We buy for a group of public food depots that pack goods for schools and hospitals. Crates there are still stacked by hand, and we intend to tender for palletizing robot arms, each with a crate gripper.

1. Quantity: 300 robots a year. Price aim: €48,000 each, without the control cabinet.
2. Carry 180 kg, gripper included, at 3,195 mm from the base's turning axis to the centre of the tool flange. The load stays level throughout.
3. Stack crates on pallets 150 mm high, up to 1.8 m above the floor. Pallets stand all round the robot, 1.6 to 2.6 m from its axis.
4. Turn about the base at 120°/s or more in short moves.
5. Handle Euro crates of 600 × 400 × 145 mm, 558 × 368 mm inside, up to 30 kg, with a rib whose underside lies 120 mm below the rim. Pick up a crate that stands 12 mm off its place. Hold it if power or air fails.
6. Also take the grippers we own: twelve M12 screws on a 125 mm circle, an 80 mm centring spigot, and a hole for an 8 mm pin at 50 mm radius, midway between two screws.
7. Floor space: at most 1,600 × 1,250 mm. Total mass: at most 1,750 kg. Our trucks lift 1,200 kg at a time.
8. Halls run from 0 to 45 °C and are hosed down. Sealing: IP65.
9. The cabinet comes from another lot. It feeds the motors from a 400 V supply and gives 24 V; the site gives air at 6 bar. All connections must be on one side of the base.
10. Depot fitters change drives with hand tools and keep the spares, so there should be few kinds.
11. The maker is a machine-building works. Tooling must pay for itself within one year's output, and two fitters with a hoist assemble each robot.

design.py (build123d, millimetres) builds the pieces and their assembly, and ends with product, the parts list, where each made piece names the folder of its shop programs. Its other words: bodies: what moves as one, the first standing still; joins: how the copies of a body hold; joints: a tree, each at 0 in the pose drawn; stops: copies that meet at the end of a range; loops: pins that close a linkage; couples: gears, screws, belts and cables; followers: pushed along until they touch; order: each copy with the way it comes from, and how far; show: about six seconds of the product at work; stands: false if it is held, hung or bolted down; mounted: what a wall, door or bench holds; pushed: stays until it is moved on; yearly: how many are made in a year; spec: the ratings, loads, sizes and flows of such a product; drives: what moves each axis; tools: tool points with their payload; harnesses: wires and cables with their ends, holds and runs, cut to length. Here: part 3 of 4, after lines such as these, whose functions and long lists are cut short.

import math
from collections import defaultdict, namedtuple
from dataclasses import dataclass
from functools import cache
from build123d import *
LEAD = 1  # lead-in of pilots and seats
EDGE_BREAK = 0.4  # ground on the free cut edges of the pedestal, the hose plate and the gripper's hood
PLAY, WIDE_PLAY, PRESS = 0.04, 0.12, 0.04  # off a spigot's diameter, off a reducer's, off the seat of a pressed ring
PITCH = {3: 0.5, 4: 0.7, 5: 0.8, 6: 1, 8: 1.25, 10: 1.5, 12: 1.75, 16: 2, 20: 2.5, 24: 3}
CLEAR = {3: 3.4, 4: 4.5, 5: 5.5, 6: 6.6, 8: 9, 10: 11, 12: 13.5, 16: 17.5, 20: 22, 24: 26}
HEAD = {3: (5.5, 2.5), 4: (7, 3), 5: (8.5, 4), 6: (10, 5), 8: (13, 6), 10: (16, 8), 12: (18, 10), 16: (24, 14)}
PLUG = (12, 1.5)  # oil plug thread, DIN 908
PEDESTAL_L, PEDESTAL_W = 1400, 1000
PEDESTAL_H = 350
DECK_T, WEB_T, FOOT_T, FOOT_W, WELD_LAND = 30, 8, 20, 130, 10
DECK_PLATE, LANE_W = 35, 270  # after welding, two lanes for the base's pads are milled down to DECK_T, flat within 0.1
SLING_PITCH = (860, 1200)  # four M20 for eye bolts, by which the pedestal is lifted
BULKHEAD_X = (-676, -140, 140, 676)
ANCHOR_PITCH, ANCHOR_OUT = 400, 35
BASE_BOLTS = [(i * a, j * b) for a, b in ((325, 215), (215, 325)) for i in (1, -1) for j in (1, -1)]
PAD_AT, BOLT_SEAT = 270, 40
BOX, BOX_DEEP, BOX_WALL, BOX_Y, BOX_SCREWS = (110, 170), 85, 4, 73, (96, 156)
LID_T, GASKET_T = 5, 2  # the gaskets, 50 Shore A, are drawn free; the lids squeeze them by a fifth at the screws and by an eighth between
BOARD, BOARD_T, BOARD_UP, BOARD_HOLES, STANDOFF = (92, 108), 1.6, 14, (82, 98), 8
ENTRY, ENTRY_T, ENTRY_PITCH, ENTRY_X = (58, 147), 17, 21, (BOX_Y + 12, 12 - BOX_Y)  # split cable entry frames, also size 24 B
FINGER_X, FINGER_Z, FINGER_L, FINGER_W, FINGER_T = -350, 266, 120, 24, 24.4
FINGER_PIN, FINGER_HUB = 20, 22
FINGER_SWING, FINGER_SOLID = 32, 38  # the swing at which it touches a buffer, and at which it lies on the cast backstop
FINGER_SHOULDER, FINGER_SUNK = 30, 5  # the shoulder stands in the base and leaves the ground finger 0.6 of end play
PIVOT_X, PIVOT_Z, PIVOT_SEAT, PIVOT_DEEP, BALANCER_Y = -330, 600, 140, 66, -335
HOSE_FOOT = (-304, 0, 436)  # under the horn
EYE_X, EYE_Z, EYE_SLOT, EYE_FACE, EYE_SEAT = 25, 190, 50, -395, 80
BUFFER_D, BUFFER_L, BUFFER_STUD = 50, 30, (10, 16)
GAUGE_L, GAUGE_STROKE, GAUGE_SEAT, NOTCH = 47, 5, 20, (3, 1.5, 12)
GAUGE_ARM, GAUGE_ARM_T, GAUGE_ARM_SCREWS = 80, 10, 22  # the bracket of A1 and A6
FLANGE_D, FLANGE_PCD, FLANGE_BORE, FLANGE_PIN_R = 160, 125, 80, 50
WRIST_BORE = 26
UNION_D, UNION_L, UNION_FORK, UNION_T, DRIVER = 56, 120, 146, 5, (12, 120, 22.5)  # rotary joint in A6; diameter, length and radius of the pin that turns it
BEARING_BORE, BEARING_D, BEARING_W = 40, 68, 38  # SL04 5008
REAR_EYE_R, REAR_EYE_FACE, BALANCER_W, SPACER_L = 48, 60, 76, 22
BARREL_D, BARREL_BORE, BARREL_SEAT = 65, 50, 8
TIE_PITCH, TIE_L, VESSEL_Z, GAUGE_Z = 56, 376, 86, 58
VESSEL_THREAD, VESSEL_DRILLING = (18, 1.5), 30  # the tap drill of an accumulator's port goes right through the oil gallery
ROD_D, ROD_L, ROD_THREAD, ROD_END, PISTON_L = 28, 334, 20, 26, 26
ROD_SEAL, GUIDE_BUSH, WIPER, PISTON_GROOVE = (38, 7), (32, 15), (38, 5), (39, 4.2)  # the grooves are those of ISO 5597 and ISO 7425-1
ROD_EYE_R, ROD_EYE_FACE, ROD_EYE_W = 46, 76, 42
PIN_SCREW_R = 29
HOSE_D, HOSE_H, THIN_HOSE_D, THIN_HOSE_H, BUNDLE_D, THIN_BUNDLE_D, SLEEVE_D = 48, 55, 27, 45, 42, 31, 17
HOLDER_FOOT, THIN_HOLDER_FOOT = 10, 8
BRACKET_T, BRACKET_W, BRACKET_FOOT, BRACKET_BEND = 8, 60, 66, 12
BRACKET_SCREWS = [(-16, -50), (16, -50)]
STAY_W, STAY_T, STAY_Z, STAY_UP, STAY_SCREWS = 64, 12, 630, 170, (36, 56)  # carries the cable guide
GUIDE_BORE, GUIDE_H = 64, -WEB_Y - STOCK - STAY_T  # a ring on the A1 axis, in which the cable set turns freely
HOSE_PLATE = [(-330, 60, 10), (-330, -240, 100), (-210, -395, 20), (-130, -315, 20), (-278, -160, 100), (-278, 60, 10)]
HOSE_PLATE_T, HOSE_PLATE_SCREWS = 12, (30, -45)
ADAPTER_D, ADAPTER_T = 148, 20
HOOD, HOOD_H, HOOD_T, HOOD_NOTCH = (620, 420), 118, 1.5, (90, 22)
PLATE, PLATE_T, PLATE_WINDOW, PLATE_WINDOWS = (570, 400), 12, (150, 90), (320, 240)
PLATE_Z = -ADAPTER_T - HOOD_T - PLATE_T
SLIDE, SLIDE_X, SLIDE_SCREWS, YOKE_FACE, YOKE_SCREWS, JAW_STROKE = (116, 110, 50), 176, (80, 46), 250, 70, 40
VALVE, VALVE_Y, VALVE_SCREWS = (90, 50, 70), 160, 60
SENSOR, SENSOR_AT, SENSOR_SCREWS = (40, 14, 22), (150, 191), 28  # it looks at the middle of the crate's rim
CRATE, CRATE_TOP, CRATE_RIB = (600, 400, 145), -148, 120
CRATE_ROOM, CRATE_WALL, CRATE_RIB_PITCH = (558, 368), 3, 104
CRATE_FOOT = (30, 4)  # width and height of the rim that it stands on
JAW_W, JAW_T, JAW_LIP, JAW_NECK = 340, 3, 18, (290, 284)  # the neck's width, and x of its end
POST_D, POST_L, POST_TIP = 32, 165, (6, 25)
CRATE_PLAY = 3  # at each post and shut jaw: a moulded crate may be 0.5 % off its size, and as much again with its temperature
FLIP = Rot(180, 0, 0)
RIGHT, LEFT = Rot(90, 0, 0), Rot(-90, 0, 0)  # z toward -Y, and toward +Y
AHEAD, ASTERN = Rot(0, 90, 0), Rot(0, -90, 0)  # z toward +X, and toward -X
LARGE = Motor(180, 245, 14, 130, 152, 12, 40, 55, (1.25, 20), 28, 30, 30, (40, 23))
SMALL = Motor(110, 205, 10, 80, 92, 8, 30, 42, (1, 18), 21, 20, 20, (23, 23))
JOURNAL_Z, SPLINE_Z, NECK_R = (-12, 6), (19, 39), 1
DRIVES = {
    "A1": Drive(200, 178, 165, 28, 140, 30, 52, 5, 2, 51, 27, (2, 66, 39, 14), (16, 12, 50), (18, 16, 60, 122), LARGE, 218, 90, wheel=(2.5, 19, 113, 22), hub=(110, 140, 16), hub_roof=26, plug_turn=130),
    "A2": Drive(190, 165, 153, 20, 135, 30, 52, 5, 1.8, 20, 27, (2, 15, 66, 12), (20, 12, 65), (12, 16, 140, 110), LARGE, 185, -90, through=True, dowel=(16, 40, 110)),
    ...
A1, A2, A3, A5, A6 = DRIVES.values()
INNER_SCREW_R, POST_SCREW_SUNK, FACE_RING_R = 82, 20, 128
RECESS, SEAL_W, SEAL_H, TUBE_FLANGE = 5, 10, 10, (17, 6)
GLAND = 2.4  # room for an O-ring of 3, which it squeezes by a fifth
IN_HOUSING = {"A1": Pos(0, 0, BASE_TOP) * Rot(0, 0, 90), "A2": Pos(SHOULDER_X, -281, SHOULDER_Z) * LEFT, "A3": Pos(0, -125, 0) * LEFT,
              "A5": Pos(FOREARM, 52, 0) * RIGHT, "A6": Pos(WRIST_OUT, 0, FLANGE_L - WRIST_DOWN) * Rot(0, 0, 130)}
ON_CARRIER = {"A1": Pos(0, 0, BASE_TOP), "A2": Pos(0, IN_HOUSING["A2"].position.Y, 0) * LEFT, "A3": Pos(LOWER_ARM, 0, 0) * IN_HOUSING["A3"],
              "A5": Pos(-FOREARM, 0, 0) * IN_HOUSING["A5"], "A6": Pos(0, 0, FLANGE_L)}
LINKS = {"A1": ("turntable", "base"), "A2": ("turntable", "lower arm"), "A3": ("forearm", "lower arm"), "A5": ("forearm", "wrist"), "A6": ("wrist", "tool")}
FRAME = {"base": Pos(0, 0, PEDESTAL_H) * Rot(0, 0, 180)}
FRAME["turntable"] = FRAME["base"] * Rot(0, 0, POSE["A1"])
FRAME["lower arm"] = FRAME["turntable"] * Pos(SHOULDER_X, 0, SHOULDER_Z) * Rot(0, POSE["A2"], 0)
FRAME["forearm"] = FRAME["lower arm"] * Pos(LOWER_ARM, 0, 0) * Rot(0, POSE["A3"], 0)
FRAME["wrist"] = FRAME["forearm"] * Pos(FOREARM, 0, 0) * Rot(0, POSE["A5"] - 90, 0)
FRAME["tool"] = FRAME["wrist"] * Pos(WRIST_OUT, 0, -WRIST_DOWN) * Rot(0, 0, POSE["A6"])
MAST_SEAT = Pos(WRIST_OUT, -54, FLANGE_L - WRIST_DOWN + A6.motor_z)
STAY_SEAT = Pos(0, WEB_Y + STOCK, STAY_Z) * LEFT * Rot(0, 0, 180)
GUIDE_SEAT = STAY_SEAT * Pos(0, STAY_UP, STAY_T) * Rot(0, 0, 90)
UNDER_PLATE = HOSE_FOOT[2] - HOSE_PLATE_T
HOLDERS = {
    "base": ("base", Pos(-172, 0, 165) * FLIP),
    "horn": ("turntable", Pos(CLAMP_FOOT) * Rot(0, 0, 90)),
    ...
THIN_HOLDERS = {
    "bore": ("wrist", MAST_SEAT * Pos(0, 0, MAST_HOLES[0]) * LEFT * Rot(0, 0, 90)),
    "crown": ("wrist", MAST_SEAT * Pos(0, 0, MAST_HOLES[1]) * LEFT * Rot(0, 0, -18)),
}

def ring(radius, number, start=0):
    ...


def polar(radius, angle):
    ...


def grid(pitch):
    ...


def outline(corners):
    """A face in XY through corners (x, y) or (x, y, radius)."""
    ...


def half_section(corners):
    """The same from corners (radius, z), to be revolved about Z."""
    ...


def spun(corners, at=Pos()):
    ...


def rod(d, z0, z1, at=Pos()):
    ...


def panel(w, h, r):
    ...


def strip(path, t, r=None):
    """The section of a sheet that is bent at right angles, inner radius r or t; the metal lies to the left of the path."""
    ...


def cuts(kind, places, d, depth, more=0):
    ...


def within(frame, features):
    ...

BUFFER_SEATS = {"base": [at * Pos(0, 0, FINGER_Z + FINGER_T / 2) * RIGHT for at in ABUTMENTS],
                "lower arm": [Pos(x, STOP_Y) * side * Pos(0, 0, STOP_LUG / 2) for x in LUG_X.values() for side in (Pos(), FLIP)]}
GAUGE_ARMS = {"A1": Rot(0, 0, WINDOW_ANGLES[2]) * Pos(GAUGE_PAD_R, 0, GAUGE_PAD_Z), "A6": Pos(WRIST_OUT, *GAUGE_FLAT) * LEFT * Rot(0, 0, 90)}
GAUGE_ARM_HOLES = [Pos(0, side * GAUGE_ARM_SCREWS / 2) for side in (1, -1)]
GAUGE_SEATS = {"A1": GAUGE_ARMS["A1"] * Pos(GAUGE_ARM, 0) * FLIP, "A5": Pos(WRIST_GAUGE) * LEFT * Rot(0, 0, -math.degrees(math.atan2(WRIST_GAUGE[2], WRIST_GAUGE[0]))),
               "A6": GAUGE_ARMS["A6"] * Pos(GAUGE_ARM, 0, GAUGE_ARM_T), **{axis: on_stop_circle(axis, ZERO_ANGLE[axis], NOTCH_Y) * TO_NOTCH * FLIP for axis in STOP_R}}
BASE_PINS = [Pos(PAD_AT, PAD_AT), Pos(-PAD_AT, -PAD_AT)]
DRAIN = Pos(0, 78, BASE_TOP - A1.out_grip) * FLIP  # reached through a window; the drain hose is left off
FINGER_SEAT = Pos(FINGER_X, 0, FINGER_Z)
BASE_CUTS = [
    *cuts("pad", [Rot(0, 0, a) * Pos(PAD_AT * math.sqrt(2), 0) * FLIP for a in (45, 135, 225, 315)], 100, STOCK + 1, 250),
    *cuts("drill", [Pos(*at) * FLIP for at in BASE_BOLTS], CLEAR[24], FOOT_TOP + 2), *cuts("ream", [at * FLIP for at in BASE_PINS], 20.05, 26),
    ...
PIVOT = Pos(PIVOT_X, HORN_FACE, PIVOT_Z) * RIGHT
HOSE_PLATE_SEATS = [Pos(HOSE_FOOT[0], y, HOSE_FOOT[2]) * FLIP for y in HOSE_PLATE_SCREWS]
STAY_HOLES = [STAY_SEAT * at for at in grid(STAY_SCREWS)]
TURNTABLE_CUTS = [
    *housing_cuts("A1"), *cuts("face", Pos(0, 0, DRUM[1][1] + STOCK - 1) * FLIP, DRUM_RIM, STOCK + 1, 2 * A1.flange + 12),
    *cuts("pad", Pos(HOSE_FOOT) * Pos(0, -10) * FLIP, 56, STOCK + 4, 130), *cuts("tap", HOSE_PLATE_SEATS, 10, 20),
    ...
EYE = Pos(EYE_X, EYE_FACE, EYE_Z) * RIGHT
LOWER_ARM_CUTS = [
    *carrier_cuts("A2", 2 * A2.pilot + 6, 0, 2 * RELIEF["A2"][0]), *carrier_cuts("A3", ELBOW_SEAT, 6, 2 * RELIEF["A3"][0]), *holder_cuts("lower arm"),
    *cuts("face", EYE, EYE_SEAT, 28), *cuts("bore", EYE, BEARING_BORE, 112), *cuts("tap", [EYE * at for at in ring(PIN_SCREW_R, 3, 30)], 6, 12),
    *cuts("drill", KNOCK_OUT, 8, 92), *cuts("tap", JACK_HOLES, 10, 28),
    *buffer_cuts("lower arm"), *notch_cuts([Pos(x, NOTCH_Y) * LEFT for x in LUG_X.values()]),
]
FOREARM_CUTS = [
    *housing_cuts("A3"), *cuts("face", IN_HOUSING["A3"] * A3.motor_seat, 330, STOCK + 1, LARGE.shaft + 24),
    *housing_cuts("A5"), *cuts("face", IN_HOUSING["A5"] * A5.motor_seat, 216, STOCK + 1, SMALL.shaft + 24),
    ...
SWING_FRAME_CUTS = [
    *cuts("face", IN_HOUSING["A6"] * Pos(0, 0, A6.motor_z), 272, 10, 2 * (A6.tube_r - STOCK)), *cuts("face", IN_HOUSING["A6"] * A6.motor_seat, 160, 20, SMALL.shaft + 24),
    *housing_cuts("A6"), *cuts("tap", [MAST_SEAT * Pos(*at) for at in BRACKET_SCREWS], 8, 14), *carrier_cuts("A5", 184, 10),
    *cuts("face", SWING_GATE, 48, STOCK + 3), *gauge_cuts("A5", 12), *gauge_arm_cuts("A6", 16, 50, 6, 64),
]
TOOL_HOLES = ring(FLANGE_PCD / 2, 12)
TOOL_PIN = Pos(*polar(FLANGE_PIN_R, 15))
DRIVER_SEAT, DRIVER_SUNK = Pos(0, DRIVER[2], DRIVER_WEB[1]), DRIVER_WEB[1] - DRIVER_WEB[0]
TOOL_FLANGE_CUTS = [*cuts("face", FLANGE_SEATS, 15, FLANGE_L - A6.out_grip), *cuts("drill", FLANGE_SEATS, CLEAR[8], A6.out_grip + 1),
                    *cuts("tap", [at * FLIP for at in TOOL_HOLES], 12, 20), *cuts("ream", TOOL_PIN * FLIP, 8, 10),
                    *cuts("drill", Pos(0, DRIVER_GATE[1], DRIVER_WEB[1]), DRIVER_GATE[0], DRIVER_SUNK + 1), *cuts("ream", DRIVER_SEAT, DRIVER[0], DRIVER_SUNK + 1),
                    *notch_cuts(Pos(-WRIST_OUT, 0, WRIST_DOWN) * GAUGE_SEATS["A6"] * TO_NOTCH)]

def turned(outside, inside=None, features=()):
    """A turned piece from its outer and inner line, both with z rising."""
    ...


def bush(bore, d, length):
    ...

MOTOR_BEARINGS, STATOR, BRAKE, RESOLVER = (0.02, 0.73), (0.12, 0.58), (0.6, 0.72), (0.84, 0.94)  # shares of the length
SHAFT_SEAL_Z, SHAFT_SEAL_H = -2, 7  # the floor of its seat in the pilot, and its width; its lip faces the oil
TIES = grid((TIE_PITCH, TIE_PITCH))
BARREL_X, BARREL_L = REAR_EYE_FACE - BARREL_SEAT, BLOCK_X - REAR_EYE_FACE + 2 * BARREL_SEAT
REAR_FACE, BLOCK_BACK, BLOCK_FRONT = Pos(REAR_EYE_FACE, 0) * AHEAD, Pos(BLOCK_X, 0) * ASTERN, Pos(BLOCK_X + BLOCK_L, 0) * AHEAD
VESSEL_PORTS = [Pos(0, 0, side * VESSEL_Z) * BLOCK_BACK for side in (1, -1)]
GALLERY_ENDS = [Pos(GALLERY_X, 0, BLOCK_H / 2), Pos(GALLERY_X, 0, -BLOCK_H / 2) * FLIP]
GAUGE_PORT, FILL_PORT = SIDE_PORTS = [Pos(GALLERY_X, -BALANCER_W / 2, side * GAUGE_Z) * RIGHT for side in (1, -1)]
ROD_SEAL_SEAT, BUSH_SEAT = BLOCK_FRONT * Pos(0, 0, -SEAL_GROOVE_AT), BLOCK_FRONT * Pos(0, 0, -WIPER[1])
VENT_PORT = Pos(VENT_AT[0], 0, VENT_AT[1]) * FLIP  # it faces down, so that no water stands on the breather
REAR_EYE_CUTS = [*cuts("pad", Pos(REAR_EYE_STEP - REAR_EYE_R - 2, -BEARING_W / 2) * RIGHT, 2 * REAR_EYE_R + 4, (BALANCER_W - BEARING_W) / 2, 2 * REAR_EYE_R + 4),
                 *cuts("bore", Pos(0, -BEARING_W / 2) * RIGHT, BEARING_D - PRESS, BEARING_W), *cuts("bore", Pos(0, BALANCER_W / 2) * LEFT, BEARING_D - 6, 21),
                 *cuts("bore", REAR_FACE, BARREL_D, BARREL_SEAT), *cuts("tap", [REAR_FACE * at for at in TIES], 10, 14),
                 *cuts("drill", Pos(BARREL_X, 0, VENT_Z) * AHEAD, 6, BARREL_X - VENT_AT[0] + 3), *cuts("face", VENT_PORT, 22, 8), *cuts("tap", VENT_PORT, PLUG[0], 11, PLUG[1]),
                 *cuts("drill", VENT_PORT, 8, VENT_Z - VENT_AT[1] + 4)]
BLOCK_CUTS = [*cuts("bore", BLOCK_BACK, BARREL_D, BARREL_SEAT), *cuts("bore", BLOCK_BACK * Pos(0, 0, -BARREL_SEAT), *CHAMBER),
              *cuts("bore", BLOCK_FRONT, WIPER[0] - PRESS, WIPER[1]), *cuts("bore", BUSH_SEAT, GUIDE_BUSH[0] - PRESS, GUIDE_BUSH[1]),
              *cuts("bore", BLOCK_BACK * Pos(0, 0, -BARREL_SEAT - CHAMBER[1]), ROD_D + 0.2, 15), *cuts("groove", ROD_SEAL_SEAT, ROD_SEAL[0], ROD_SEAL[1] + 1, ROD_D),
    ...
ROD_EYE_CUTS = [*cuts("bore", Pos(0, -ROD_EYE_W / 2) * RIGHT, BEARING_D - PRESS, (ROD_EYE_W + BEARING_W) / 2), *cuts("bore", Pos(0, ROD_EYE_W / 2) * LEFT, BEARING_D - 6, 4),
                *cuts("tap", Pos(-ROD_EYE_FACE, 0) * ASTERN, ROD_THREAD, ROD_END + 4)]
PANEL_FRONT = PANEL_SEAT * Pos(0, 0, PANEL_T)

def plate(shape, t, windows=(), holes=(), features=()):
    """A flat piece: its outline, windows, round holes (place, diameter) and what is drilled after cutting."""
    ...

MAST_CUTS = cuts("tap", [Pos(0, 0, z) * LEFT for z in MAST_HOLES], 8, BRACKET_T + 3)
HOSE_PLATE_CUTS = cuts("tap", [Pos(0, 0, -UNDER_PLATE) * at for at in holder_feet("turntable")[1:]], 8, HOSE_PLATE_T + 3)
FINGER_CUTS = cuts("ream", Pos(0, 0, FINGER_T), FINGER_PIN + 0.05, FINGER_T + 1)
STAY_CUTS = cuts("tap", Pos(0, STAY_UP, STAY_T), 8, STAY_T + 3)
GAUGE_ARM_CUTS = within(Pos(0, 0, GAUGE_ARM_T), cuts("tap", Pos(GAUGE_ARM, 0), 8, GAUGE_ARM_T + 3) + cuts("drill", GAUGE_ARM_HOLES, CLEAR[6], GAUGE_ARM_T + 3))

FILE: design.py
def make_hose_plate():
    return deburred(plate(outline(HOSE_PLATE), HOSE_PLATE_T, [], [((HOSE_FOOT[0], y), CLEAR[10]) for y in HOSE_PLATE_SCREWS], HOSE_PLATE_CUTS))


def make_stop_finger():
    side = [(-FINGER_HUB, FINGER_HUB, 18), (10, FINGER_HUB, 18), (24, FINGER_W / 2, 10), (FINGER_L, FINGER_W / 2, 3)]
    return plate(outline([(x, -y, r) for x, y, r in side] + side[::-1]), FINGER_T, features=FINGER_CUTS)


def hose_holder(d, height, foot=HOLDER_FOOT):
    """A hinged clamp on a post; one M8 screw holds its foot."""
    with BuildPart() as part:
        revolve(half_section([(0, 0), (18, 0), (18, 8), (12, 14), (12, height - d / 2), (0, height - d / 2)]), Axis.Z)
        add(rod(d + 12, -13, 13, Pos(0, 0, height) * AHEAD))
        add([rod(d, -14, 14, Pos(0, 0, height) * AHEAD), rod(CLEAR[8], 0, foot), rod(14, foot, height + d)], mode=Mode.SUBTRACT)
    return part.part


def make_hose_holder(): return hose_holder(HOSE_D, HOSE_H)
def make_bundle_clamp(): return hose_holder(BUNDLE_D, HOSE_H)
def make_thin_bundle_clamp(): return hose_holder(THIN_BUNDLE_D, HOSE_H)
def make_thin_hose_holder(): return hose_holder(THIN_HOSE_D, THIN_HOSE_H, THIN_HOLDER_FOOT)
def make_sleeve_clamp(): return hose_holder(SLEEVE_D, THIN_HOSE_H, THIN_HOLDER_FOOT)
def make_stop_buffer(): return turned([(BUFFER_STUD[0] / 2, -BUFFER_STUD[1]), (BUFFER_STUD[0] / 2, 0), (BUFFER_D / 2, 0), (BUFFER_D / 2, BUFFER_L, 3)])


def make_cable_guide():
    """A hinged ring with rounded mouths, on a post."""
    r, centre = GUIDE_BORE / 2, Pos(0, 0, GUIDE_H) * AHEAD
    with BuildPart() as part:
        revolve(half_section([(0, 0), (22, 0), (22, 8), (14, 16), (14, GUIDE_H - r - 2), (0, GUIDE_H - r - 2)]), Axis.Z)
        add(spun([(r, -18, 8), (r + 10, -18), (r + 10, 18), (r, 18, 8)], centre))
        add([rod(CLEAR[8], 0, HOLDER_FOOT), rod(14, HOLDER_FOOT, GUIDE_H + GUIDE_BORE)], mode=Mode.SUBTRACT)
    return part.part


def make_reducing_holder():
    """Its insert takes the thin conduit where the thick one ends."""
    with BuildPart() as part:
        add(make_hose_holder())
        add(spun([(THIN_HOSE_D / 2, 8), (HOSE_D / 2 + 1, 8), (HOSE_D / 2 + 1, 14), (THIN_HOSE_D / 2 + 4, 18), (THIN_HOSE_D / 2, 18)], Pos(0, 0, HOSE_H) * AHEAD))
    return part.part


def make_gauge_cartridge():
    """Its spring holds the pin back, as drawn; the cap covers the thread for the gauge."""
    with BuildPart() as part:
        revolve(half_section([(0, -GAUGE_L), (1.5, 1.5 - GAUGE_L), (1.5, 6 - GAUGE_L), (3.2, 6 - GAUGE_L), (3.2, -10), (4, -10), (4, 0), (5, 0), (5, 16, 1), (0, 16)]), Axis.Z)
        extrude(hexagon(11), 7)
    return part.part


def make_oil_plug():
    with BuildPart() as part:
        add([rod(PLUG[0], -10.5, 0), rod(17, 0, 4.5)])
        extrude(Pos(0, 0, 4.5) * hexagon(6), -6, mode=Mode.SUBTRACT)
    return part.part


# ---------------------------------------------------------------- pedestal; its frame is the base's

WEB_H = PEDESTAL_H - DECK_T - FOOT_T
INSIDE_W = PEDESTAL_W - 2 * (WELD_LAND + WEB_T)
SLING_HOLES = [Pos(0, 0, DECK_PLATE) * at for at in grid(SLING_PITCH)]
DECK_CUTS = [*cuts("pad", [Pos(0, side * PAD_AT, DECK_T) * Rot(0, 0, 90) for side in (1, -1)], LANE_W, DECK_PLATE - DECK_T, PEDESTAL_W + 4),
             *cuts("tap", [Pos(*at, DECK_T) for at in BASE_BOLTS], 24, DECK_T + 6), *cuts("ream", [Pos(0, 0, DECK_T) * at for at in BASE_PINS], 20, 20),
             *cuts("tap", SLING_HOLES, 20, DECK_PLATE + 5)]


def deburred(piece):
    """A plate with the outlines of its faces broken."""
    with BuildPart() as part:
        add(piece)
        levels = part.faces().filter_by(Plane.XY).group_by(Axis.Z)
        chamfer([edge for face in levels[0] + levels[-1] for edge in face.outer_wire().edges()], EDGE_BREAK)
    return part.part


def pedestal_web(length, width):
    """Its edges along x are broken; the others lie in welds."""
    with BuildPart() as part:
        Box(length, width, WEB_T, align=(Align.CENTER, Align.CENTER, Align.MIN))
        chamfer(part.edges().filter_by(Axis.X), EDGE_BREAK)
    return part.part


def make_pedestal_deck():
    with BuildPart() as part:
        add(deburred(plate(panel(PEDESTAL_W, PEDESTAL_L, 10), DECK_PLATE, features=DECK_CUTS)))
        chamfer(part.edges().filter_by(Axis.Y).filter_by_position(Axis.Z, DECK_T, DECK_T), EDGE_BREAK)  # the lanes' ends
    return part.part


def make_pedestal_side():
    return pedestal_web(WEB_H, PEDESTAL_L - 2 * WELD_LAND)


def make_pedestal_bulkhead():
    return pedestal_web(INSIDE_W, WEB_H)


def make_pedestal_foot():
    return deburred(plate(panel(FOOT_W, PEDESTAL_L, 10), FOOT_T, [], [((ANCHOR_OUT, (k - 1.5) * ANCHOR_PITCH), CLEAR[20]) for k in range(4)]))


# ---------------------------------------------------------------- gripper

SIDES = [Pos(), Rot(0, 0, 180)]
SLIDE_SEAT = Pos(SLIDE_X, 0, PLATE_Z) * FLIP
VALVE_SEAT = Pos(0, VALVE_Y, PLATE_Z) * FLIP
VALVE_HOLES = [Pos(side * VALVE_SCREWS / 2, 0) for side in (1, -1)]
JAW_HOLES = [Pos(YOKE_FACE, side * YOKE_SCREWS / 2, PLATE_Z - SLIDE[2] / 2) * AHEAD for side in (1, -1)]
JAW_X = CRATE[0] / 2 + CRATE_PLAY
JAW_PATH = [(YOKE_FACE, PLATE_Z - 4), (YOKE_FACE, CRATE_TOP + 5), (JAW_X, CRATE_TOP + 5), (JAW_X, CRATE_TOP - CRATE_RIB), (JAW_X - JAW_LIP, CRATE_TOP - CRATE_RIB)]
SENSOR_SEAT, SENSOR_HOLES = Pos(*SENSOR_AT, PLATE_Z) * FLIP, [Pos(side * SENSOR_SCREWS / 2, 0) for side in (1, -1)]
POSTS = grid([size - POST_D - 2 * CRATE_PLAY for size in CRATE_ROOM])
POST_LINES = ([(POST_TIP[0] / 2, -POST_L), (POST_D / 2, POST_TIP[1] - POST_L), (POST_D / 2, 0)], None, cuts("tap", Pos(), 12, 26))
GRIPPER_PLATE_CUTS = within(Pos(0, 0, -PLATE_Z), [*cuts("tap", [side * SLIDE_SEAT * at for side in SIDES for at in grid(SLIDE_SCREWS)], 8, PLATE_T + 3),
                                                  *cuts("tap", [VALVE_SEAT * at for at in VALVE_HOLES], 6, PLATE_T + 2),
                                                  *cuts("tap", [SENSOR_SEAT * at for at in SENSOR_HOLES], 4, PLATE_T + 2)])
ADAPTER_LINES = ([(ADAPTER_D / 2, -ADAPTER_T), (ADAPTER_D / 2, 0), ((FLANGE_BORE - PLAY) / 2, 0), ((FLANGE_BORE - PLAY) / 2, 5), (FLANGE_BORE / 2 - LEAD, 6)],
                 [(WRIST_BORE / 2 + 3, -ADAPTER_T), (WRIST_BORE / 2, 3 - ADAPTER_T), (WRIST_BORE / 2, 5), (WRIST_BORE / 2 + 1, 6)],
                 [*cuts("drill", TOOL_HOLES, CLEAR[12], ADAPTER_T + 1), *cuts("ream", TOOL_PIN, 8.05, 10)])


def make_gripper_adapter():
    return turned(*ADAPTER_LINES)


def make_centring_post():
    return turned(*POST_LINES)


def make_gripper_plate():
    return plate(panel(*PLATE, 20), PLATE_T, [at * panel(*PLATE_WINDOW, 20) for at in grid(PLATE_WINDOWS)],
                 [(Pos(), FLANGE_BORE), *[(at, CLEAR[12]) for at in TOOL_HOLES + POSTS]], GRIPPER_PLATE_CUTS)


def make_gripper_hood():
    """A folded pan, open at the corners; z = 0 is its top. The free edges of its walls are broken after folding."""
    with BuildPart() as part:
        for plane, span, width in ((Plane.XZ, *HOOD), (Plane.YZ, *HOOD[::-1])):
            extrude(plane * strip([(span / 2, -HOOD_H), (span / 2, 0), (-span / 2, 0), (-span / 2, -HOOD_H)], HOOD_T), width / 2 - 2 * HOOD_T, both=True)
        extrude(Plane.YZ * Pos(0, -HOOD_H) * panel(HOOD_NOTCH[0], 2 * HOOD_NOTCH[1], 6), HOOD[0], both=True, mode=Mode.SUBTRACT)
        Hole(FLANGE_BORE / 2)
        with Locations(*TOOL_HOLES, *POSTS):
            Hole(CLEAR[12] / 2)
    return part.part


def make_gripper_jaw():
    with BuildPart() as part:
        extrude(Plane.XZ * strip(JAW_PATH, JAW_T), JAW_W / 2, both=True)
        with Locations(*[(JAW_NECK[1], side * JAW_W / 2, CRATE_TOP) for side in (1, -1)]):
            Box(JAW_NECK[1], JAW_W - JAW_NECK[0], -CRATE_TOP, align=(Align.MAX, Align.CENTER, Align.MIN), mode=Mode.SUBTRACT)
        add([rod(CLEAR[8], 0, JAW_T, at) for at in JAW_HOLES], mode=Mode.SUBTRACT)
    return part.part


SLIDE_RODS = [Pos(0, y, SLIDE[2] / 2) * AHEAD for y in (-39, 0, 39)]
SLIDE_BACK = 8 - SLIDE[0] / 2  # the rear face of the retracted piston


def make_jaw_cylinder():
    """The position switch lies in a slot of the body. Under the round cap a spring drops a bolt into the retracted piston; only air on the opening port lifts it."""
    with BuildPart() as part:
        extrude(panel(*SLIDE[:2], 3), SLIDE[2])
        add(spun([(0, 0), (12, 0), (12, 14, 2), (0, 14)], Pos(SLIDE_BACK + 6, 0, SLIDE[2])))
        add([rod(16, SLIDE_BACK - 2, SLIDE[0], at) for at in SLIDE_RODS] + [rod(32, SLIDE_BACK, SLIDE_BACK + 10 + JAW_STROKE, SLIDE_RODS[1])], mode=Mode.SUBTRACT)
        add([rod(CLEAR[8], 0, SLIDE[2], at) for at in grid(SLIDE_SCREWS)], mode=Mode.SUBTRACT)
    return part.part

def make_jaw_yoke():
    face = YOKE_FACE - SLIDE_X
    with BuildPart() as part:
        extrude(SLIDE_RODS[1] * Pos(0, 0, face) * panel(SLIDE[2] - 6, SLIDE[1] - 4, 3), -14)
        add([rod(16 - PLAY, SLIDE_BACK, face - 10, at) for at in SLIDE_RODS] + [rod(32 - PLAY, SLIDE_BACK, SLIDE_BACK + 10, SLIDE_RODS[1])])
        add([rod(8, -16, 0, SLIDE_SEAT.inverse() * at) for at in JAW_HOLES], mode=Mode.SUBTRACT)
    return part.part


def make_valve_terminal():
    with BuildPart() as part:
        extrude(panel(*VALVE[:2], 4), VALVE[2])
        with Locations(*[Pos(0, 0, VALVE[2]) * at for at in VALVE_HOLES]):
            CounterBoreHole(CLEAR[6] / 2, 5.5, 5)
    return part.part


def make_crate_sensor():
    return plate(panel(*SENSOR[:2], 2), SENSOR[2], [], [(at, CLEAR[4]) for at in SENSOR_HOLES])


def make_crate():
    """A ribbed Euro crate; z = 0 is its rim."""
    length, width, height = CRATE
    with BuildPart() as part:
        extrude(panel(*(size + 2 * CRATE_WALL for size in CRATE_ROOM), 12), -height)
        for z in (0, -24, 8 - CRATE_RIB):
            band = Solid.extrude(Pos(0, 0, z) * panel(length, width, 16), (0, 0, -8))
            add(band.chamfer(2.5, None, band.edges().filter_by(Plane.XY)))
        with Locations((0, 0, -CRATE_RIB / 2)):
            with GridLocations(1, CRATE_RIB_PITCH, 1, 4):
                Box(length - 6, 5, CRATE_RIB - 2)
            with GridLocations(CRATE_RIB_PITCH, 1, 6, 1):
                Box(5, width - 6, CRATE_RIB - 2)
        extrude(panel(*CRATE_ROOM, 9), CRATE_WALL + CRATE_FOOT[1] - height, mode=Mode.SUBTRACT)
        extrude(Pos(0, 0, -height) * panel(*(size + 2 * (CRATE_WALL - CRATE_FOOT[0]) for size in CRATE_ROOM), 9), CRATE_FOOT[1], mode=Mode.SUBTRACT)
        add([rod(22, -width, width, Pos(k * CRATE_RIB_PITCH, 0, -52) * LEFT) for k in (-1, 0, 1)], mode=Mode.SUBTRACT)
    return part.part


# ---------------------------------------------------------------- fasteners

def hexagon(across):
    return outline([polar(across / math.sqrt(3), 60 * k) for k in range(6)])


def make_screw(size, length):
    with BuildPart() as part:
        revolve(half_section([(0, -length), (size / 2, -length), (size / 2, 0), (HEAD[size][0] / 2, 0), (HEAD[size][0] / 2, size), (0, size)]), Axis.Z)
        extrude(Pos(0, 0, size) * hexagon(HEAD[size][1]), -size * 0.55, mode=Mode.SUBTRACT)
    return part.part


def make_base_bolt():
    with BuildPart() as part:
        add(rod(24, -70, 0))
        extrude(hexagon(36), 15)
    return part.part


def make_finger_screw():
    with BuildPart() as part:
        add([rod(16, -22, 0), rod(FINGER_PIN, 0, FINGER_SHOULDER), rod(30, FINGER_SHOULDER, FINGER_SHOULDER + 14)])
        extrude(Pos(0, 0, FINGER_SHOULDER + 14) * hexagon(10), -8, mode=Mode.SUBTRACT)
    return part.part


def make_flattened_pin(d, length):
    """Four flats leave its free half two lands of d / 5, across the line to the round pin or the pilot; so it takes up the error in their distance."""
    with BuildPart() as part:
        add(make_pin(d, length))
        with BuildSketch(Plane.XY.offset(length / 2)):
            Circle(d)
            Polygon((0.38 * d, 0), (0, 0.66 * d), (-0.38 * d, 0), (0, -0.66 * d), mode=Mode.SUBTRACT)
        extrude(amount=length, mode=Mode.SUBTRACT)
    return part.part


def make_sealing_screw(): return make_screw(3, 8)
def make_tie_rod(): return turned([(5, -TIE_L), (5, 0)])
def make_tie_nut(): return plate(hexagon(16), 8.4, holes=[(Pos(), 10)])
def make_base_washer(): return bush(25, 44, 4)
def make_pin(d, length): return turned([(0.4 * d, 0), (d / 2, d / 10), (d / 2, length - d / 10), (0.4 * d, length)])


# ---------------------------------------------------------------- pieces, places and order of assembly

# Screws at reducers, pinions, the stop finger and the rear pin are of grade 12.9, tie rods and the others 8.8. All threads, those of the piston rod too, get thread locker.
BLUE, GREY, DARK, BLACK = "#4a6fc8 paint", "#b9bcc0 paint", "#7d878c paint", "#1d2226 paint"
IRON, STAINLESS, STRUCTURAL = "ductile iron", "stainless steel 304", "structural steel S355"
PIECES, PLACES, BODIES = {}, defaultdict(list), defaultdict(list, base=[])
JOINS, JOINTS, COUPLES, MOTORS = [], [], [], {}


def point(at):
    return [round(v, 4) for v in at.position]


def way(at, x=0, y=0, z=0):
    return [round(v, 6) for v in (at * Pos(x, y, z)).position - at.position]


def threads(features):
    return [{"male": False, "d": c.d, "pitch": c.more, "from": point(c.at), "to": point(c.at * Pos(0, 0, -c.depth))} for c in features if c.kind == "tap"]


def stud(d, pitch, z0, z1):
    return [{"male": True, "d": d, "pitch": pitch, "from": [0, 0, z0], "to": [0, 0, z1]}]


def made(name, material, finish, features=(), **more):
    PIECES[name] = {"folder": name.lower().replace(" ", "_"), "material": material, "finish": finish, "threads": threads(features), **more}
    return name


def bought(name, sold_as, material=None, finish=None, grams=None, **more):
    PIECES[name] = {"bought": sold_as, **{k: v for k, v in dict(material=material, finish=finish, grams=grams).items() if v}, **more}
    return name


def fit(piece, on, places, frame=None):
    """Places copies of a piece on a body, in that body's frame or the one given, and returns their names."""
    names = []
    for at in [places] if isinstance(places, Location) else places:
        PLACES[piece].append((frame or FRAME[on]) * at)
        names.append(f"{piece}-{len(PLACES[piece])}")
    BODIES[on] += names
    return names


def place_of(copy):
    piece, _, number = copy.rpartition("-")
    return PLACES[piece][int(number) - 1]


def put(copies, travel, along=None):
    """A step of the order. The copies come along the z of the first of them, or of the place given; from below if travel is negative."""
    return {"put": copies, "from": way(along or place_of(copies[0]), z=math.copysign(1, travel)), "travel": abs(travel)}


def group(name, steps, travel, along):
    return [{"group": name, "steps": steps}, put(["@" + name], travel, along)]


def screws(size, length, on, places, frame=None):
    piece = bought(f"Screw M{size}x{length}", f"ISO4762 M{size}x{length}", finish="zinc steel")
    return put(fit(piece, on, places, frame), length + 2)


def join(copies, other, how):
    JOINS.extend([copy, other, how] for copy in copies)
    return copies


def hinge(name, on, moves, at, **more):
    JOINTS.append({"name": name, "type": "hinge", "on": on, "moves": moves, "at": point(at), "axis": way(at, z=1), **more})


def o_rings(name, bore, on, places, frame=None, cord=3):
    return {"put": fit(bought(name, f"ORING {bore:g}x{cord:g}", "rubber FKM"), on, places, frame), "in_place": "opened"}


def oil_plugs(on, places, frame=None):
    return put(fit(bought("Oil plug", "magnetic screw plug DIN 908 M12x1.5 with sealing ring", "steel", "zinc steel", 14, threads=stud(*PLUG, 0, -10.5)), on, places, frame), 14)


CASE = {axis: FRAME[LINKS[axis][0]] * IN_HOUSING[axis] for axis in DRIVES}
CARRIER = {axis: FRAME[LINKS[axis][1]] * ON_CARRIER[axis] for axis in DRIVES}
SENSE = {"A1": -1, "A2": 1, "A3": -1, "A5": -1, "A6": 1}  # how the carrier turns in the case as the axis turns
REDUCER_GRAMS = {"A1": (23900, 41000, 7700, 1900, 4400), "A2": (20500, 38700, 7800, 2600, 2100), "A3": (12200, 23500, 4300, 1400, 1170),
                 "A5": (3200, 5000, 940, 460, 370), "A6": (4500, 6600, 1200, 310, 610)}  # case, carrier, disc, crank, bearing
MOTOR_GRAMS = {LARGE: (8400, 9000, 5700, 2600, 800, 200, 15), SMALL: (2300, 2900, 2100, 660, 240, 160, 9)}  # case, stator, rotor, brake, resolver, bearing, seal


def carrier_turn(axis):
    x, y, _ = way(CASE[axis].inverse() * CARRIER[axis], x=1)
    return round(math.degrees(math.atan2(y, x)), 3)


def sun_turn(axis):
    g = DRIVES[axis]
    return 180 * (g.gears[2] - 1) / g.gears[1] + g.sun_ratio * carrier_turn(axis)


def reducer(axis):
    """The steps that set out a reducer with its O-ring."""
    g, (housing, output), case, carrier = DRIVES[axis], LINKS[axis], CASE[axis], CARRIER[axis]
    sold_as = f"{'hollow ' * bool(g.wheel)}cycloidal reducer {2 * g.flange:g} x {g.length}, ratio {g.sun_ratio:.1f}, with main bearings{' and centre gear on ball bearings' * bool(g.wheel)}"
    grams, spin, size = REDUCER_GRAMS[axis], -g.pins * carrier_turn(axis), g.out_screws[1]
    case_taps = cuts("tap", [Pos(0, 0, g.face) * at for at in g.case_holes], g.case_screws[1], g.rim) * g.through
    carrier_taps = cuts("tap", [at * FLIP for at in g.out_holes], size, 1.5 * size + 3) * (not g.through)
    parts = fit(bought(f"{axis} reducer case", sold_as, "steel", "steel", grams[0], threads=threads(case_taps)), housing, Pos(), case)
    parts += fit(bought(f"{axis} carrier", sold_as, "steel", "steel", grams[1], threads=threads(carrier_taps)), output, Pos(), carrier)
    parts += fit(bought(f"{axis} main bearing", sold_as, "bearing steel 100Cr6", "chrome", grams[4]), housing, [Pos(0, 0, g.cell[0] - g.ball), Pos(0, 0, g.cell[1])], case)
    parts += fit(bought(f"{axis} output seal", sold_as, "rubber FKM", "brown rubber", g.seat), housing, Pos(0, 0, 9), case)
    for k, at in enumerate(ring(g.crank_r, 3), 1):
        name = f"{axis} crank {k}"
        parts += fit(bought(f"{axis} crank", sold_as, "hardened steel", "blackened steel", grams[3]), name, at * Rot(0, 0, spin), carrier)
        hinge(name, output, name, carrier * at * Pos(0, 0, g.cell[1]))
    for k, side in enumerate((1, -1)):
        name, at = f"{axis} disc {k + 1}", Pos(*polar(side * g.throw, 90 + spin), g.cell[0] + 1 + k * (2 * g.disc_t + 1))
        parts += fit(bought(f"{axis} cycloid disc", sold_as, "hardened steel", "steel", grams[2]), name, at * Rot(180 * k, 0, 0), carrier)
        hinge(name, f"{axis} crank 1", name, carrier * at * Pos(g.crank_r, 0))
        COUPLES.append({"follows": name, "drive": axis, "ratio": g.pins * SENSE[axis], "between": [parts[-1], parts[0]], "unit": True})
    COUPLES.extend({"follows": f"{axis} crank {k}", "drive": f"{axis} disc 1", "ratio": -1, "between": [f"{axis} crank-{k}", f"{axis} cycloid disc-1"], "unit": True} for k in (1, 2, 3))
    if g.wheel:
        name = f"{axis} centre gear"
        parts += fit(bought(name, sold_as, "hardened steel", "blackened steel", {"A1": 10200, "A6": 2800}[axis]), name, Rot(0, 0, sun_turn(axis)), case)
        hinge(name, housing, name, case * Pos(0, 0, g.length))
        COUPLES.append({"follows": name, "drive": f"{axis} crank 1", "ratio": -g.sun_ratio / g.pins, "between": [parts[-1], f"{axis} crank-1"], "unit": True})
        bearing = bought(f"{axis} gear bearing", sold_as, "bearing steel 100Cr6", "chrome", {"A1": 500, "A6": 150}[axis])  # 61822 and 61816
        parts += [copy for on, z in zip((output, housing), g.hub_z) for copy in fit(bearing, on, Pos(0, 0, z), case)]
    return [{"put": parts}, o_rings(f"{axis} case O-ring", 2 * g.pilot - 5, housing, Pos(0, 0, g.face + 6), case)]


def case_screws(axis):
    g = DRIVES[axis]
    seat = Pos(0, 0, g.face + 42) if g.through else Pos(0, 0, g.face - g.rim) * FLIP
    return screws(*g.case_screws[1:], LINKS[axis][0], [at * seat for at in g.case_holes], CASE[axis])


def carrier_screws(axis):
    g = DRIVES[axis]
    seat = Pos(0, 0, g.out_grip) if g.through else Pos(0, 0, -g.out_grip) * FLIP
    return screws(*g.out_screws[1:3], LINKS[axis][1], [at * seat for at in g.out_holes], CARRIER[axis])


def dowel(axis, piece):
    d, length, radius = DRIVES[axis].dowel
    pin = bought(f"{axis} dowel", f"flattened locating pin {d} m6 x {length}", "hardened steel", "steel", {"A2": 50, "A3": 21, "A5": 12}[axis])
    return put(join(fit(pin, LINKS[axis][1], Pos(radius, 0, -length / 2), CARRIER[axis]), piece, "press"), length)


def reducer_into_housing(axis):
    return [*group(f"{axis} reducer", reducer(axis), -DRIVES[axis].motor_z - 40, CASE[axis]), case_screws(axis)]


def cable_tube(axis):
    g, housing = DRIVES[axis], LINKS[axis][0]
    tube = [{"put": fit(made(f"{axis} cable tube", "steel C45", "nickel"), housing, Pos(), CASE[axis])},
            o_rings(f"{axis} tube O-ring", 2 * g.tube_r - 5, housing, Pos(0, 0, g.motor_z - 10), CASE[axis])]
    return [*group(f"{axis} tube", tube, g.motor_z + 30, CASE[axis]),
            screws(6, 16, housing, [at * Pos(0, 0, TUBE_FLANGE[1]) for at in g.tube_screws], CASE[axis])]


def sump(axis, piece):
    """The lip seal on which a cable tube runs, and the O-ring under the carrier."""
    g, on, floor = DRIVES[axis], LINKS[axis][1], ON_CARRIER[axis] * Pos(0, 0, -GLAND)
    seal = bought(f"{axis} tube seal", f"rotary shaft seal {2 * g.tube_r} x {2 * (g.tube_r + SEAL_W)} x {SEAL_H}", "rubber FKM", "brown rubber", g.tube_r - 5)
    return [put(join(fit(seal, on, floor * Pos(0, 0, -SEAL_H)), piece, "press"), 30), o_rings(f"{axis} sump O-ring", 2 * g.sump_r - 6, on, floor * Pos(0, 0, GLAND / 2))]


def motor(axis, colour=BLACK, case_name=None):
    """Oil plugs, then the motor with its pinion and O-ring."""
    g, m, housing = DRIVES[axis], DRIVES[axis].motor, LINKS[axis][0]
    size, rating = (("Large", "6 kW at 3000 rpm, 30 N m at stall, 4500 rpm at most") if m is LARGE
                    else ("Small", "2.2 kW at 3000 rpm, 8.5 N m at stall, 6000 rpm at most"))
    sold_as, grams = f"AC servo motor 400 V, {rating}, flange {m.width}, with 24 V brake, resolver, Pt1000 and shaft seal", MOTOR_GRAMS[m]
    seat, rotor = CASE[axis] * g.motor_seat, f"{axis} rotor"
    first = -g.wheel[2] / g.wheel[1] if g.wheel else 1
    spin = Rot(0, 0, first * sun_turn(axis) + (180 - 180 / g.wheel[1] if g.wheel else 0) - g.motor_turn)
    parts = fit(bought(case_name or f"{size} motor case", sold_as, "aluminium", colour, grams[0]), housing, Pos(), seat)
    parts += fit(bought(f"{size} motor stator", sold_as, "electrical steel and copper", "copper", grams[1]), housing, Pos(), seat)
    parts += fit(bought(f"{size} motor rotor", sold_as, "steel", "steel", grams[2], threads=threads(cuts("tap", Pos(0, 0, SPLINE_Z[1]) * FLIP, 6, 18))), rotor, spin, seat)
    parts += fit(bought(f"{size} motor brake", sold_as, "steel", "zinc steel", grams[3]), housing, Pos(), seat)
    parts += fit(bought(f"{size} motor resolver", sold_as, "electrical steel and copper", "brass", grams[4]), housing, Pos(), seat)
    parts += fit(bought(f"{size} motor bearing", sold_as, "bearing steel 100Cr6", "chrome", grams[5]), housing, [Pos(0, 0, m.at(share)) for share in MOTOR_BEARINGS], seat)
    parts += fit(bought(f"{size} motor seal", sold_as, "rubber FKM", "brown rubber", grams[6]), housing, Pos(0, 0, SHAFT_SEAL_Z) * FLIP, seat)
    gearwheel = fit(made(f"{axis} pinion", "case-hardening steel 16MnCr5", "steel"), rotor, spin, seat)
    hinge(rotor, housing, rotor, seat)
    if g.wheel:
        COUPLES.append({"follows": rotor, "drive": f"{axis} centre gear", "ratio": first, "between": [gearwheel[0], f"{axis} centre gear-1"]})
    else:
        COUPLES.append({"follows": rotor, "drive": f"{axis} crank 1", "ratio": -g.sun_ratio / g.pins, "between": [gearwheel[0], f"{axis} crank-1"]})
    MOTORS[axis] = parts
    nose = m.pinion_z - g.pinion[2]
    steps = [{"put": parts}, put(gearwheel, -60), screws(6, 10 * math.ceil((SPLINE_Z[1] - nose) / 10) + 10, rotor, Pos(0, 0, nose) * FLIP, seat),
             o_rings(f"{size} motor O-ring", m.pilot - 5, housing, Pos(0, 0, -4), seat)]
    return [oil_plugs(housing, g.oil_plugs, CASE[axis]), *group(f"{axis} motor", steps, 200, seat),
            screws(m.screw, m.bolt, housing, [Pos(0, 0, m.plate) * at for at in grid([m.pitch] * 2)], seat)]


HOLDS = {}
CLAMPS = {**dict.fromkeys(("base", "horn"), ("Bundle clamp", f"hinged cable clamp {BUNDLE_D} with a rubber liner", "PA6", "black plastic", 60)),
          "rear": ("Thin bundle clamp", f"hinged cable clamp {THIN_BUNDLE_D} with a rubber liner", "PA6", "black plastic", 50),
          "tool 2": ("Reducing holder", "hinged conduit holder NW36 with a reducer to NW20", "PA6", "light grey plastic", 70),
          "bore": ("Thin hose holder", "hinged conduit holder NW20", "PA6", "white plastic", 35),
          "crown": ("Sleeve clamp", f"hinged cable clamp {SLEEVE_D} with a rubber liner", "PA6", "white plastic", 30)}


def holders(*names):
    steps = []
    for name in names:
        thin = name in THIN_HOLDERS
        on, at = (THIN_HOLDERS if thin else HOLDERS)[name]
        piece = bought(*CLAMPS.get(name, ("Hose holder", "hinged conduit holder NW36", "PA6", "light grey plastic", 60)))
        copy, foot = fit(piece, on, at), THIN_HOLDER_FOOT if thin else HOLDER_FOOT
        centre = FRAME[on] * at * Pos(0, 0, THIN_HOSE_H if thin else HOSE_H)
        HOLDS[name] = {"by": copy[0], "at": point(centre), "along": way(centre, x=1)}
        steps += [put(copy, 20), screws(8, 2 * foot, on, at * Pos(0, 0, foot))]
    return steps


def buffers(on):
    """They take a drive's peak torque and an overrun at setting-up speed, and are renewed after a crash. At full speed safety-rated limits must stop an axis first."""
    size, length = BUFFER_STUD
    piece = bought("Stop buffer", f"polyurethane stop buffer {BUFFER_D} x {BUFFER_L} with an M{size} stud", "steel and polyurethane", "black plastic", 110,
                   threads=stud(size, PITCH[size], 0, -length))
    return [put(fit(piece, on, at), length + 2) for at in BUFFER_SEATS[on]]


def cartridge(axis, on):
    piece = bought("Gauge cartridge", f"mastering gauge cartridge M8 x {GAUGE_L} with cap", "stainless steel", "stainless steel", 22, threads=stud(8, 1.25, 0, -10))
    step = put(fit(piece, on, GAUGE_SEATS[axis]), GAUGE_L + 5)
    if axis not in GAUGE_ARMS:
        return [step]
    seat = GAUGE_ARMS[axis]
    bracket = fit(made("Gauge bracket", STAINLESS, "stainless steel", GAUGE_ARM_CUTS), on, seat)
    return [*group(f"{axis} gauge", [{"put": bracket}, step], 60, FRAME[on] * seat), screws(6, 20, on, [seat * Pos(0, 0, GAUGE_ARM_T) * at for at in GAUGE_ARM_HOLES])]


def pedestal_steps():
    """Fillet welds, MAG. The weldment is stress-relieved, and then its deck is milled and drilled."""
    middle, wall = -DECK_T - WEB_H / 2, INSIDE_W / 2
    deck = fit(made("Pedestal deck", STRUCTURAL, GREY, DECK_CUTS), "base", Pos(0, 0, -DECK_T))
    sides = fit(made("Pedestal side", STRUCTURAL, GREY), "base", [side * Pos(wall, 0, middle) * AHEAD for side in SIDES])
    bulkheads = fit(made("Pedestal bulkhead", STRUCTURAL, GREY), "base", [Pos(0, y - WEB_T / 2, middle) * LEFT for y in BULKHEAD_X])
    feet = fit(made("Pedestal foot", STRUCTURAL, GREY), "base", [side * Pos(wall + WEB_T, 0, -PEDESTAL_H) for side in SIDES])
    join(sides + bulkheads, deck[0], "weld")
    for side, foot in zip(sides, feet):
        join([*bulkheads, foot], side, "weld")
    pins = fit(bought("Base pin", "ISO2338 20x40"), "base", Pos(0, 0, -20) * BASE_PINS[0])
    pins += fit(bought("Flattened pin", "flattened locating pin 20 m6 x 40", "hardened steel", "steel", 78), "base", Pos(0, 0, -20) * BASE_PINS[1] * Rot(0, 0, 45))
    down = FRAME["base"] * FLIP
    return [{"group": "pedestal", "steps": [{"put": deck}, put(bulkheads, 30, down), put(sides[:1], 30), put(sides[1:], 30), put(feet, -30)]},
            {"put": ["@pedestal"]}, put(join(pins, deck[0], "press"), 30)]


def base_steps():
    up = FRAME["base"]
    finger = fit(made("Stop finger", STRUCTURAL, BLACK), "stop finger", FINGER_SEAT, up)
    pivot = fit(bought("Finger screw", f"shoulder screw ISO 7379 {FINGER_PIN} x {FINGER_SHOULDER}, M16, 12.9", "steel", "blackened steel", 175, threads=stud(16, 2, 0, -22)),
                "base", FINGER_SEAT * Pos(0, 0, -FINGER_SUNK))
    hinge("A1 stop", "base", "stop finger", place_of(finger[0]), range=[-FINGER_SWING, FINGER_SWING])
    base = [{"put": fit(made("Base", IRON, DARK, BASE_CUTS), "base", Pos())}, *sump("A1", "Base-1"), oil_plugs("base", DRAIN), *holders("base"),
            *buffers("base"), put(finger, 30), put(pivot, 55), *cartridge("A1", "base")]
    foot = [{"put": fit(made("Turntable", IRON, BLUE, TURNTABLE_CUTS), "turntable", Pos())}, *cartridge("A2", "turntable"),
            put(fit(made("Hose plate", STRUCTURAL, BLACK, HOSE_PLATE_CUTS), "turntable", Pos(0, 0, UNDER_PLATE)), -20),
            screws(10, 25, "turntable", [at * Pos(0, 0, HOSE_PLATE_T) for at in HOSE_PLATE_SEATS]), *holders("rear", "motor out", "tool out"),
            *reducer_into_housing("A1"), *group("base frame", base, -80, up), carrier_screws("A1")]
    bolting = [{"put": fit(piece, "base", [Pos(x, y, z) for x, y in BASE_BOLTS if y * side > 0]), "path": [[0, 0, 80], way(up, y=500 * side)]}
               for piece, z in ((bought("Base washer", "ISO7089 M24"), BOLT_SEAT), (bought("Base bolt", "ISO4017 M24x70"), BOLT_SEAT + 4)) for side in (1, -1)]
    stay = [put(fit(made("Cable stay", STRUCTURAL, BLACK, STAY_CUTS), "turntable", STAY_SEAT), 20), screws(8, 25, "turntable", [at * Pos(0, 0, STAY_T) for at in STAY_HOLES])]
    guide = [put(fit(bought("Cable guide", f"hinged sliding ring {GUIDE_BORE} for cable sets, on a post", "PA6", "black plastic", 130), "turntable", GUIDE_SEAT), 20),
             screws(8, 2 * HOLDER_FOOT, "turntable", GUIDE_SEAT * Pos(0, 0, HOLDER_FOOT))]
    return [*group("foot", foot, 60, up), *bolting, *cable_tube("A1"), *stay, *guide, *holders("horn"), *motor("A1")]


def arm_steps():
    """A2's output screws stand in its oil and end blind; the O-ring in the carrier's face seals round them all."""
    shoulder = [*reducer("A2"), o_rings("A2 face O-ring", 2 * FACE_RING_R - 3, "lower arm", Pos(0, 0, GLAND / 2), CARRIER["A2"])]
    lower = [{"put": fit(made("Lower arm", IRON, BLUE, LOWER_ARM_CUTS), "lower arm", Pos())}, *buffers("lower arm"), dowel("A2", "Lower arm-1"), dowel("A3", "Lower arm-1"),
             *group("A2 reducer", shoulder, 160, CASE["A2"]), carrier_screws("A2")]
    fore = [{"put": fit(made("Forearm", "aluminium A356", BLUE, FOREARM_CUTS), "forearm", Pos())}, *reducer_into_housing("A3"), *reducer_into_housing("A5"), *cartridge("A3", "forearm")]
    flange = [{"put": fit(made("Tool flange", STAINLESS, "stainless steel", TOOL_FLANGE_CUTS), "tool", Pos())}, *sump("A6", "Tool flange-1"),
              put(join(fit(bought("Driver pin", "ISO2338 {}x{}".format(*DRIVER)), "tool", DRIVER_SEAT * Pos(0, 0, -DRIVER_SUNK)), "Tool flange-1", "press"), 30)]
    wrist = [{"put": fit(made("Swing frame", "aluminium A356", BLUE, SWING_FRAME_CUTS), "wrist", Pos())}, dowel("A5", "Swing frame-1"), *reducer_into_housing("A6"),
             *group("flange", flange, -50, FRAME["tool"]), carrier_screws("A6"), *cable_tube("A6"),
             put(fit(made("Wrist mast", STAINLESS, "stainless steel", MAST_CUTS), "wrist", MAST_SEAT), 30),
             screws(8, 20, "wrist", [MAST_SEAT * Pos(*at, BRACKET_T) for at in BRACKET_SCREWS]), *holders("crown"), *cartridge("A6", "wrist")]
    pressure_ring = put(fit(made("Pressure ring", STRUCTURAL, "zinc steel"), "wrist", Pos(0, 0, -A5.out_grip), CARRIER["A5"]), -20)
    return [*group("lower arm", lower, -200, CASE["A2"]), case_screws("A2"), *motor("A2"),
            *group("forearm", fore, 120, CASE["A3"]), carrier_screws("A3"), *motor("A3"),
            *group("wrist", wrist, -40, CASE["A5"]), pressure_ring, carrier_screws("A5"), *cartridge("A5", "wrist"), *motor("A5"), *motor("A6", "#e6e6e2 paint", "White motor case"),
            *holders(*[name for name, (on, _) in HOLDERS.items() if on in ("lower arm", "forearm")])]

def balancer_steps():
    """The cylinder pulls the lower arm upright: its rod drives oil into two nitrogen accumulators.

    At 20 degrees C they are precharged to 126 bar, and the cylinder is filled, once pinned, to 140 bar at its shortest.
    With the arm stretched out it has 190 bar at rest, pulls 26 kN and takes 4.5 kN m off A2; a fast stroke brings 232 bar, and 272 at 55 degrees C.
    A bursting disc on the oil side opens at 300 bar, under the accumulators' 330; the tie rods, of class 8.8, then carry 20 kN each.
    The stroke goes on to A2 = +5 degrees, past the point where the stop lug meets iron.
    A wiper keeps dust from the guide bush and the rod seal, and a filter keeps dust and water from the bore behind the piston."""
    rod_eye = (FRAME["turntable"].inverse() * FRAME["lower arm"] * Pos(EYE_X, BALANCER_Y, EYE_Z)).position - Vector(PIVOT_X, BALANCER_Y, PIVOT_Z)
    FRAME["balancer"] = FRAME["turntable"] * Pos(PIVOT_X, BALANCER_Y, PIVOT_Z) * Rot(0, -math.degrees(math.atan2(rod_eye.Z, rod_eye.X)), 0)
    FRAME["balancer rod"] = FRAME["balancer"] * Pos(rod_eye.length, 0)
    along, root = FRAME["balancer"] * AHEAD, Pos(-ROD_EYE_FACE - ROD_L, 0) * AHEAD
    out = rod_eye.length - ROD_EYE_FACE - ROD_L - PISTON_L - BARREL_X
    hinge("balancer swing", "turntable", "balancer", FRAME["balancer"] * LEFT)
    JOINTS.append({"name": "balancer stroke", "type": "slide", "on": "balancer", "moves": "balancer rod", "at": point(FRAME["balancer"] * BLOCK_FRONT),
                   "axis": way(along, z=1), "range": [-out, BARREL_L - PISTON_L - out]})

    def bearing(eye_copy, on, pin_on):
        sold_as, at = "cylindrical roller bearing SL04 5008, sealed, 40 x 68 x 38", RIGHT
        outer = join(fit(bought("Eye bearing outer ring", sold_as, "bearing steel 100Cr6", "steel", 300), on, at), eye_copy, "press")
        return put(outer + fit(bought("Eye bearing inner ring", sold_as, "bearing steel 100Cr6", "steel", 250), pin_on, at, FRAME[on]), 50)

    barrel, piston = Pos(BARREL_X, 0) * AHEAD, root * Pos(0, 0, -PISTON_L)
    plunger = [{"put": fit(made("Balancer rod", "alloy steel 42CrMo4", "chrome", threads=stud(20, 2.5, -5, -ROD_END) + stud(20, 2.5, ROD_L + 5, ROD_L + ROD_END)), "balancer rod", root)},
               o_rings("Rod O-ring", ROD_D - 5, "balancer rod", root * Pos(0, 0, 5)),
               put(fit(made("Balancer piston", IRON, "steel", cuts("tap", Pos(0, 0, PISTON_L), ROD_THREAD, PISTON_L)), "balancer rod", piston), -40),
               o_rings("Piston O-ring", PISTON_GROOVE[0], "balancer rod", piston * Pos(0, 0, PISTON_L / 2), cord=3.5),
               {"put": fit(bought("Piston seal", "piston glide ring 50 x 4, polyurethane, 400 bar", "TPU", "blue rubber", 2), "balancer rod", piston * Pos(0, 0, PISTON_L / 2 - 2)),
                "in_place": "opened"}]
    tube = [{"put": fit(made("Balancer barrel", STRUCTURAL, BLACK), "balancer", barrel)},
            o_rings("Barrel O-ring", BARREL_D - 5, "balancer", [barrel * Pos(0, 0, z) for z in (4.5, BARREL_L - 4.5)])]
    rear = [{"put": fit(made("Balancer rear eye", "steel C45", BLUE, REAR_EYE_CUTS), "balancer", Pos())}, bearing("Balancer rear eye-1", "balancer", "turntable"),
            put(fit(bought("Breather", "breather filter M12x1.5, 3 um, water-repellent membrane, IP66, with captive seal", "stainless steel", "stainless steel", 30,
                           threads=stud(*PLUG, 0, -8)), "balancer", VENT_PORT), 20)]
    front = [{"put": fit(made("Balancer rod eye", "steel C45", BLACK, ROD_EYE_CUTS), "balancer rod", Pos())}, bearing("Balancer rod eye-1", "balancer rod", "lower arm")]
    seal = fit(bought("Rod seal", "hydraulic rod seal 28 x 38 x 7, polyurethane u-cup, 400 bar", "TPU", "blue rubber", 4), "balancer", ROD_SEAL_SEAT * FLIP)
    wiper = fit(bought("Rod wiper", "metal-cased wiper seal 28 x 38 x 5, polyurethane", "TPU", "blue rubber", 6), "balancer", BUSH_SEAT)
    vessel = bought("Accumulator", "hydraulic diaphragm accumulator 0.75 l, 330 bar, M18x1.5 with captive seal", "steel", BLACK, 2800, threads=stud(*VESSEL_THREAD, 0, -12))
    gauge = bought("Pressure gauge", "pressure gauge 40 mm, 400 bar, back entry M12x1.5 with captive seal", "stainless steel", "stainless steel", 90, threads=stud(*PLUG, 0, -12))
    filler = bought("Fill coupling", "hydraulic test coupling M16x2 with cap, 630 bar, M12x1.5 with captive seal", "steel", "zinc steel", 65, threads=stud(*PLUG, 0, -12))
    plug = bought("Hydraulic plug", "hydraulic blanking plug M12x1.5, 400 bar, with captive seal", "steel", "zinc steel", 14, threads=stud(*PLUG, 0, -10.5))
    disc = bought("Bursting plug", "bursting disc plug M12x1.5, opens at 300 bar +/-5 %, with captive seal", "stainless steel", "stainless steel", 30, threads=stud(*PLUG, 0, -10.5))
    guide = fit(bought("Guide bush", "wrapped plain bush 28 x 32 x 15, PTFE-lined", "steel", "steel", 20), "balancer", BUSH_SEAT * Pos(0, 0, -GUIDE_BUSH[1]))
    drawn_out = dict.fromkeys([*BODIES["balancer rod"], "Eye bearing inner ring-2"], way(along, z=100))
    steps = [{"put": fit(made("Balancer block", "steel C45", BLACK, BLOCK_CUTS), "balancer", Pos())}, {"put": seal, "in_place": "opened"},
             put(join(guide, "Balancer block-1", "press"), 25), put(join(wiper, "Balancer block-1", "press"), 10),
             *group("barrel", tube, -20, along), *group("plunger", plunger, -380, along), *group("rod eye", front, 30, along), *group("rear eye", rear, -20, along),
             put(fit(bought("Tie rod", f"ROD M10x{TIE_L}"), "balancer", [BLOCK_FRONT * Pos(0, 0, 14) * at for at in TIES]), TIE_L + 10),
             {**put(fit(bought("Tie nut", "ISO4032 M10"), "balancer", [BLOCK_FRONT * at for at in TIES]), 20), "aside": drawn_out},
             put(fit(vessel, "balancer", VESSEL_PORTS), 16), *[put(fit(piece, "balancer", at), 14) for piece, at in zip((plug, disc), GALLERY_ENDS)],
             put(fit(gauge, "balancer", GAUGE_PORT), 20), put(fit(filler, "balancer", FILL_PORT), 20)]
    head = PIVOT * Pos(0, 0, SPACER_L + BEARING_W)
    steps.append(put(fit(made("Pivot spacer", "alloy steel 42CrMo4", "nickel"), "turntable", PIVOT), -30))
    return [*group("balancer", steps, -150, along), put(fit(made("Rear pin", "alloy steel 42CrMo4", "nickel"), "turntable", head), 130),
            screws(16, 160, "turntable", head * Pos(0, 0, 10)), put(fit(made("Eye pin", "alloy steel 42CrMo4", "nickel"), "lower arm", EYE), 140),
            screws(6, 16, "lower arm", [EYE * Pos(0, 0, 8) * at for at in ring(PIN_SCREW_R, 3, 30)])]


MOTOR_LID, DATA_LID = (PANEL_FRONT * Pos(side * BOX_Y, 0, BOX_DEEP + 2 * GASKET_T) for side in (1, -1))
ENTRIES = {name: PANEL_FRONT * Pos(x, 0) for name, x in zip(("Power entry", "Signal entry"), ENTRY_X)}
EARTH_SCREWS = {}
BOARD_SEAT = DATA_LID * Pos(0, BOARD_UP, -STANDOFF) * Rot(0, 180, 0)


def earth_screws(name, places):
    step = screws(5, 8, "base", places)
    EARTH_SCREWS[name] = step["put"]
    return step
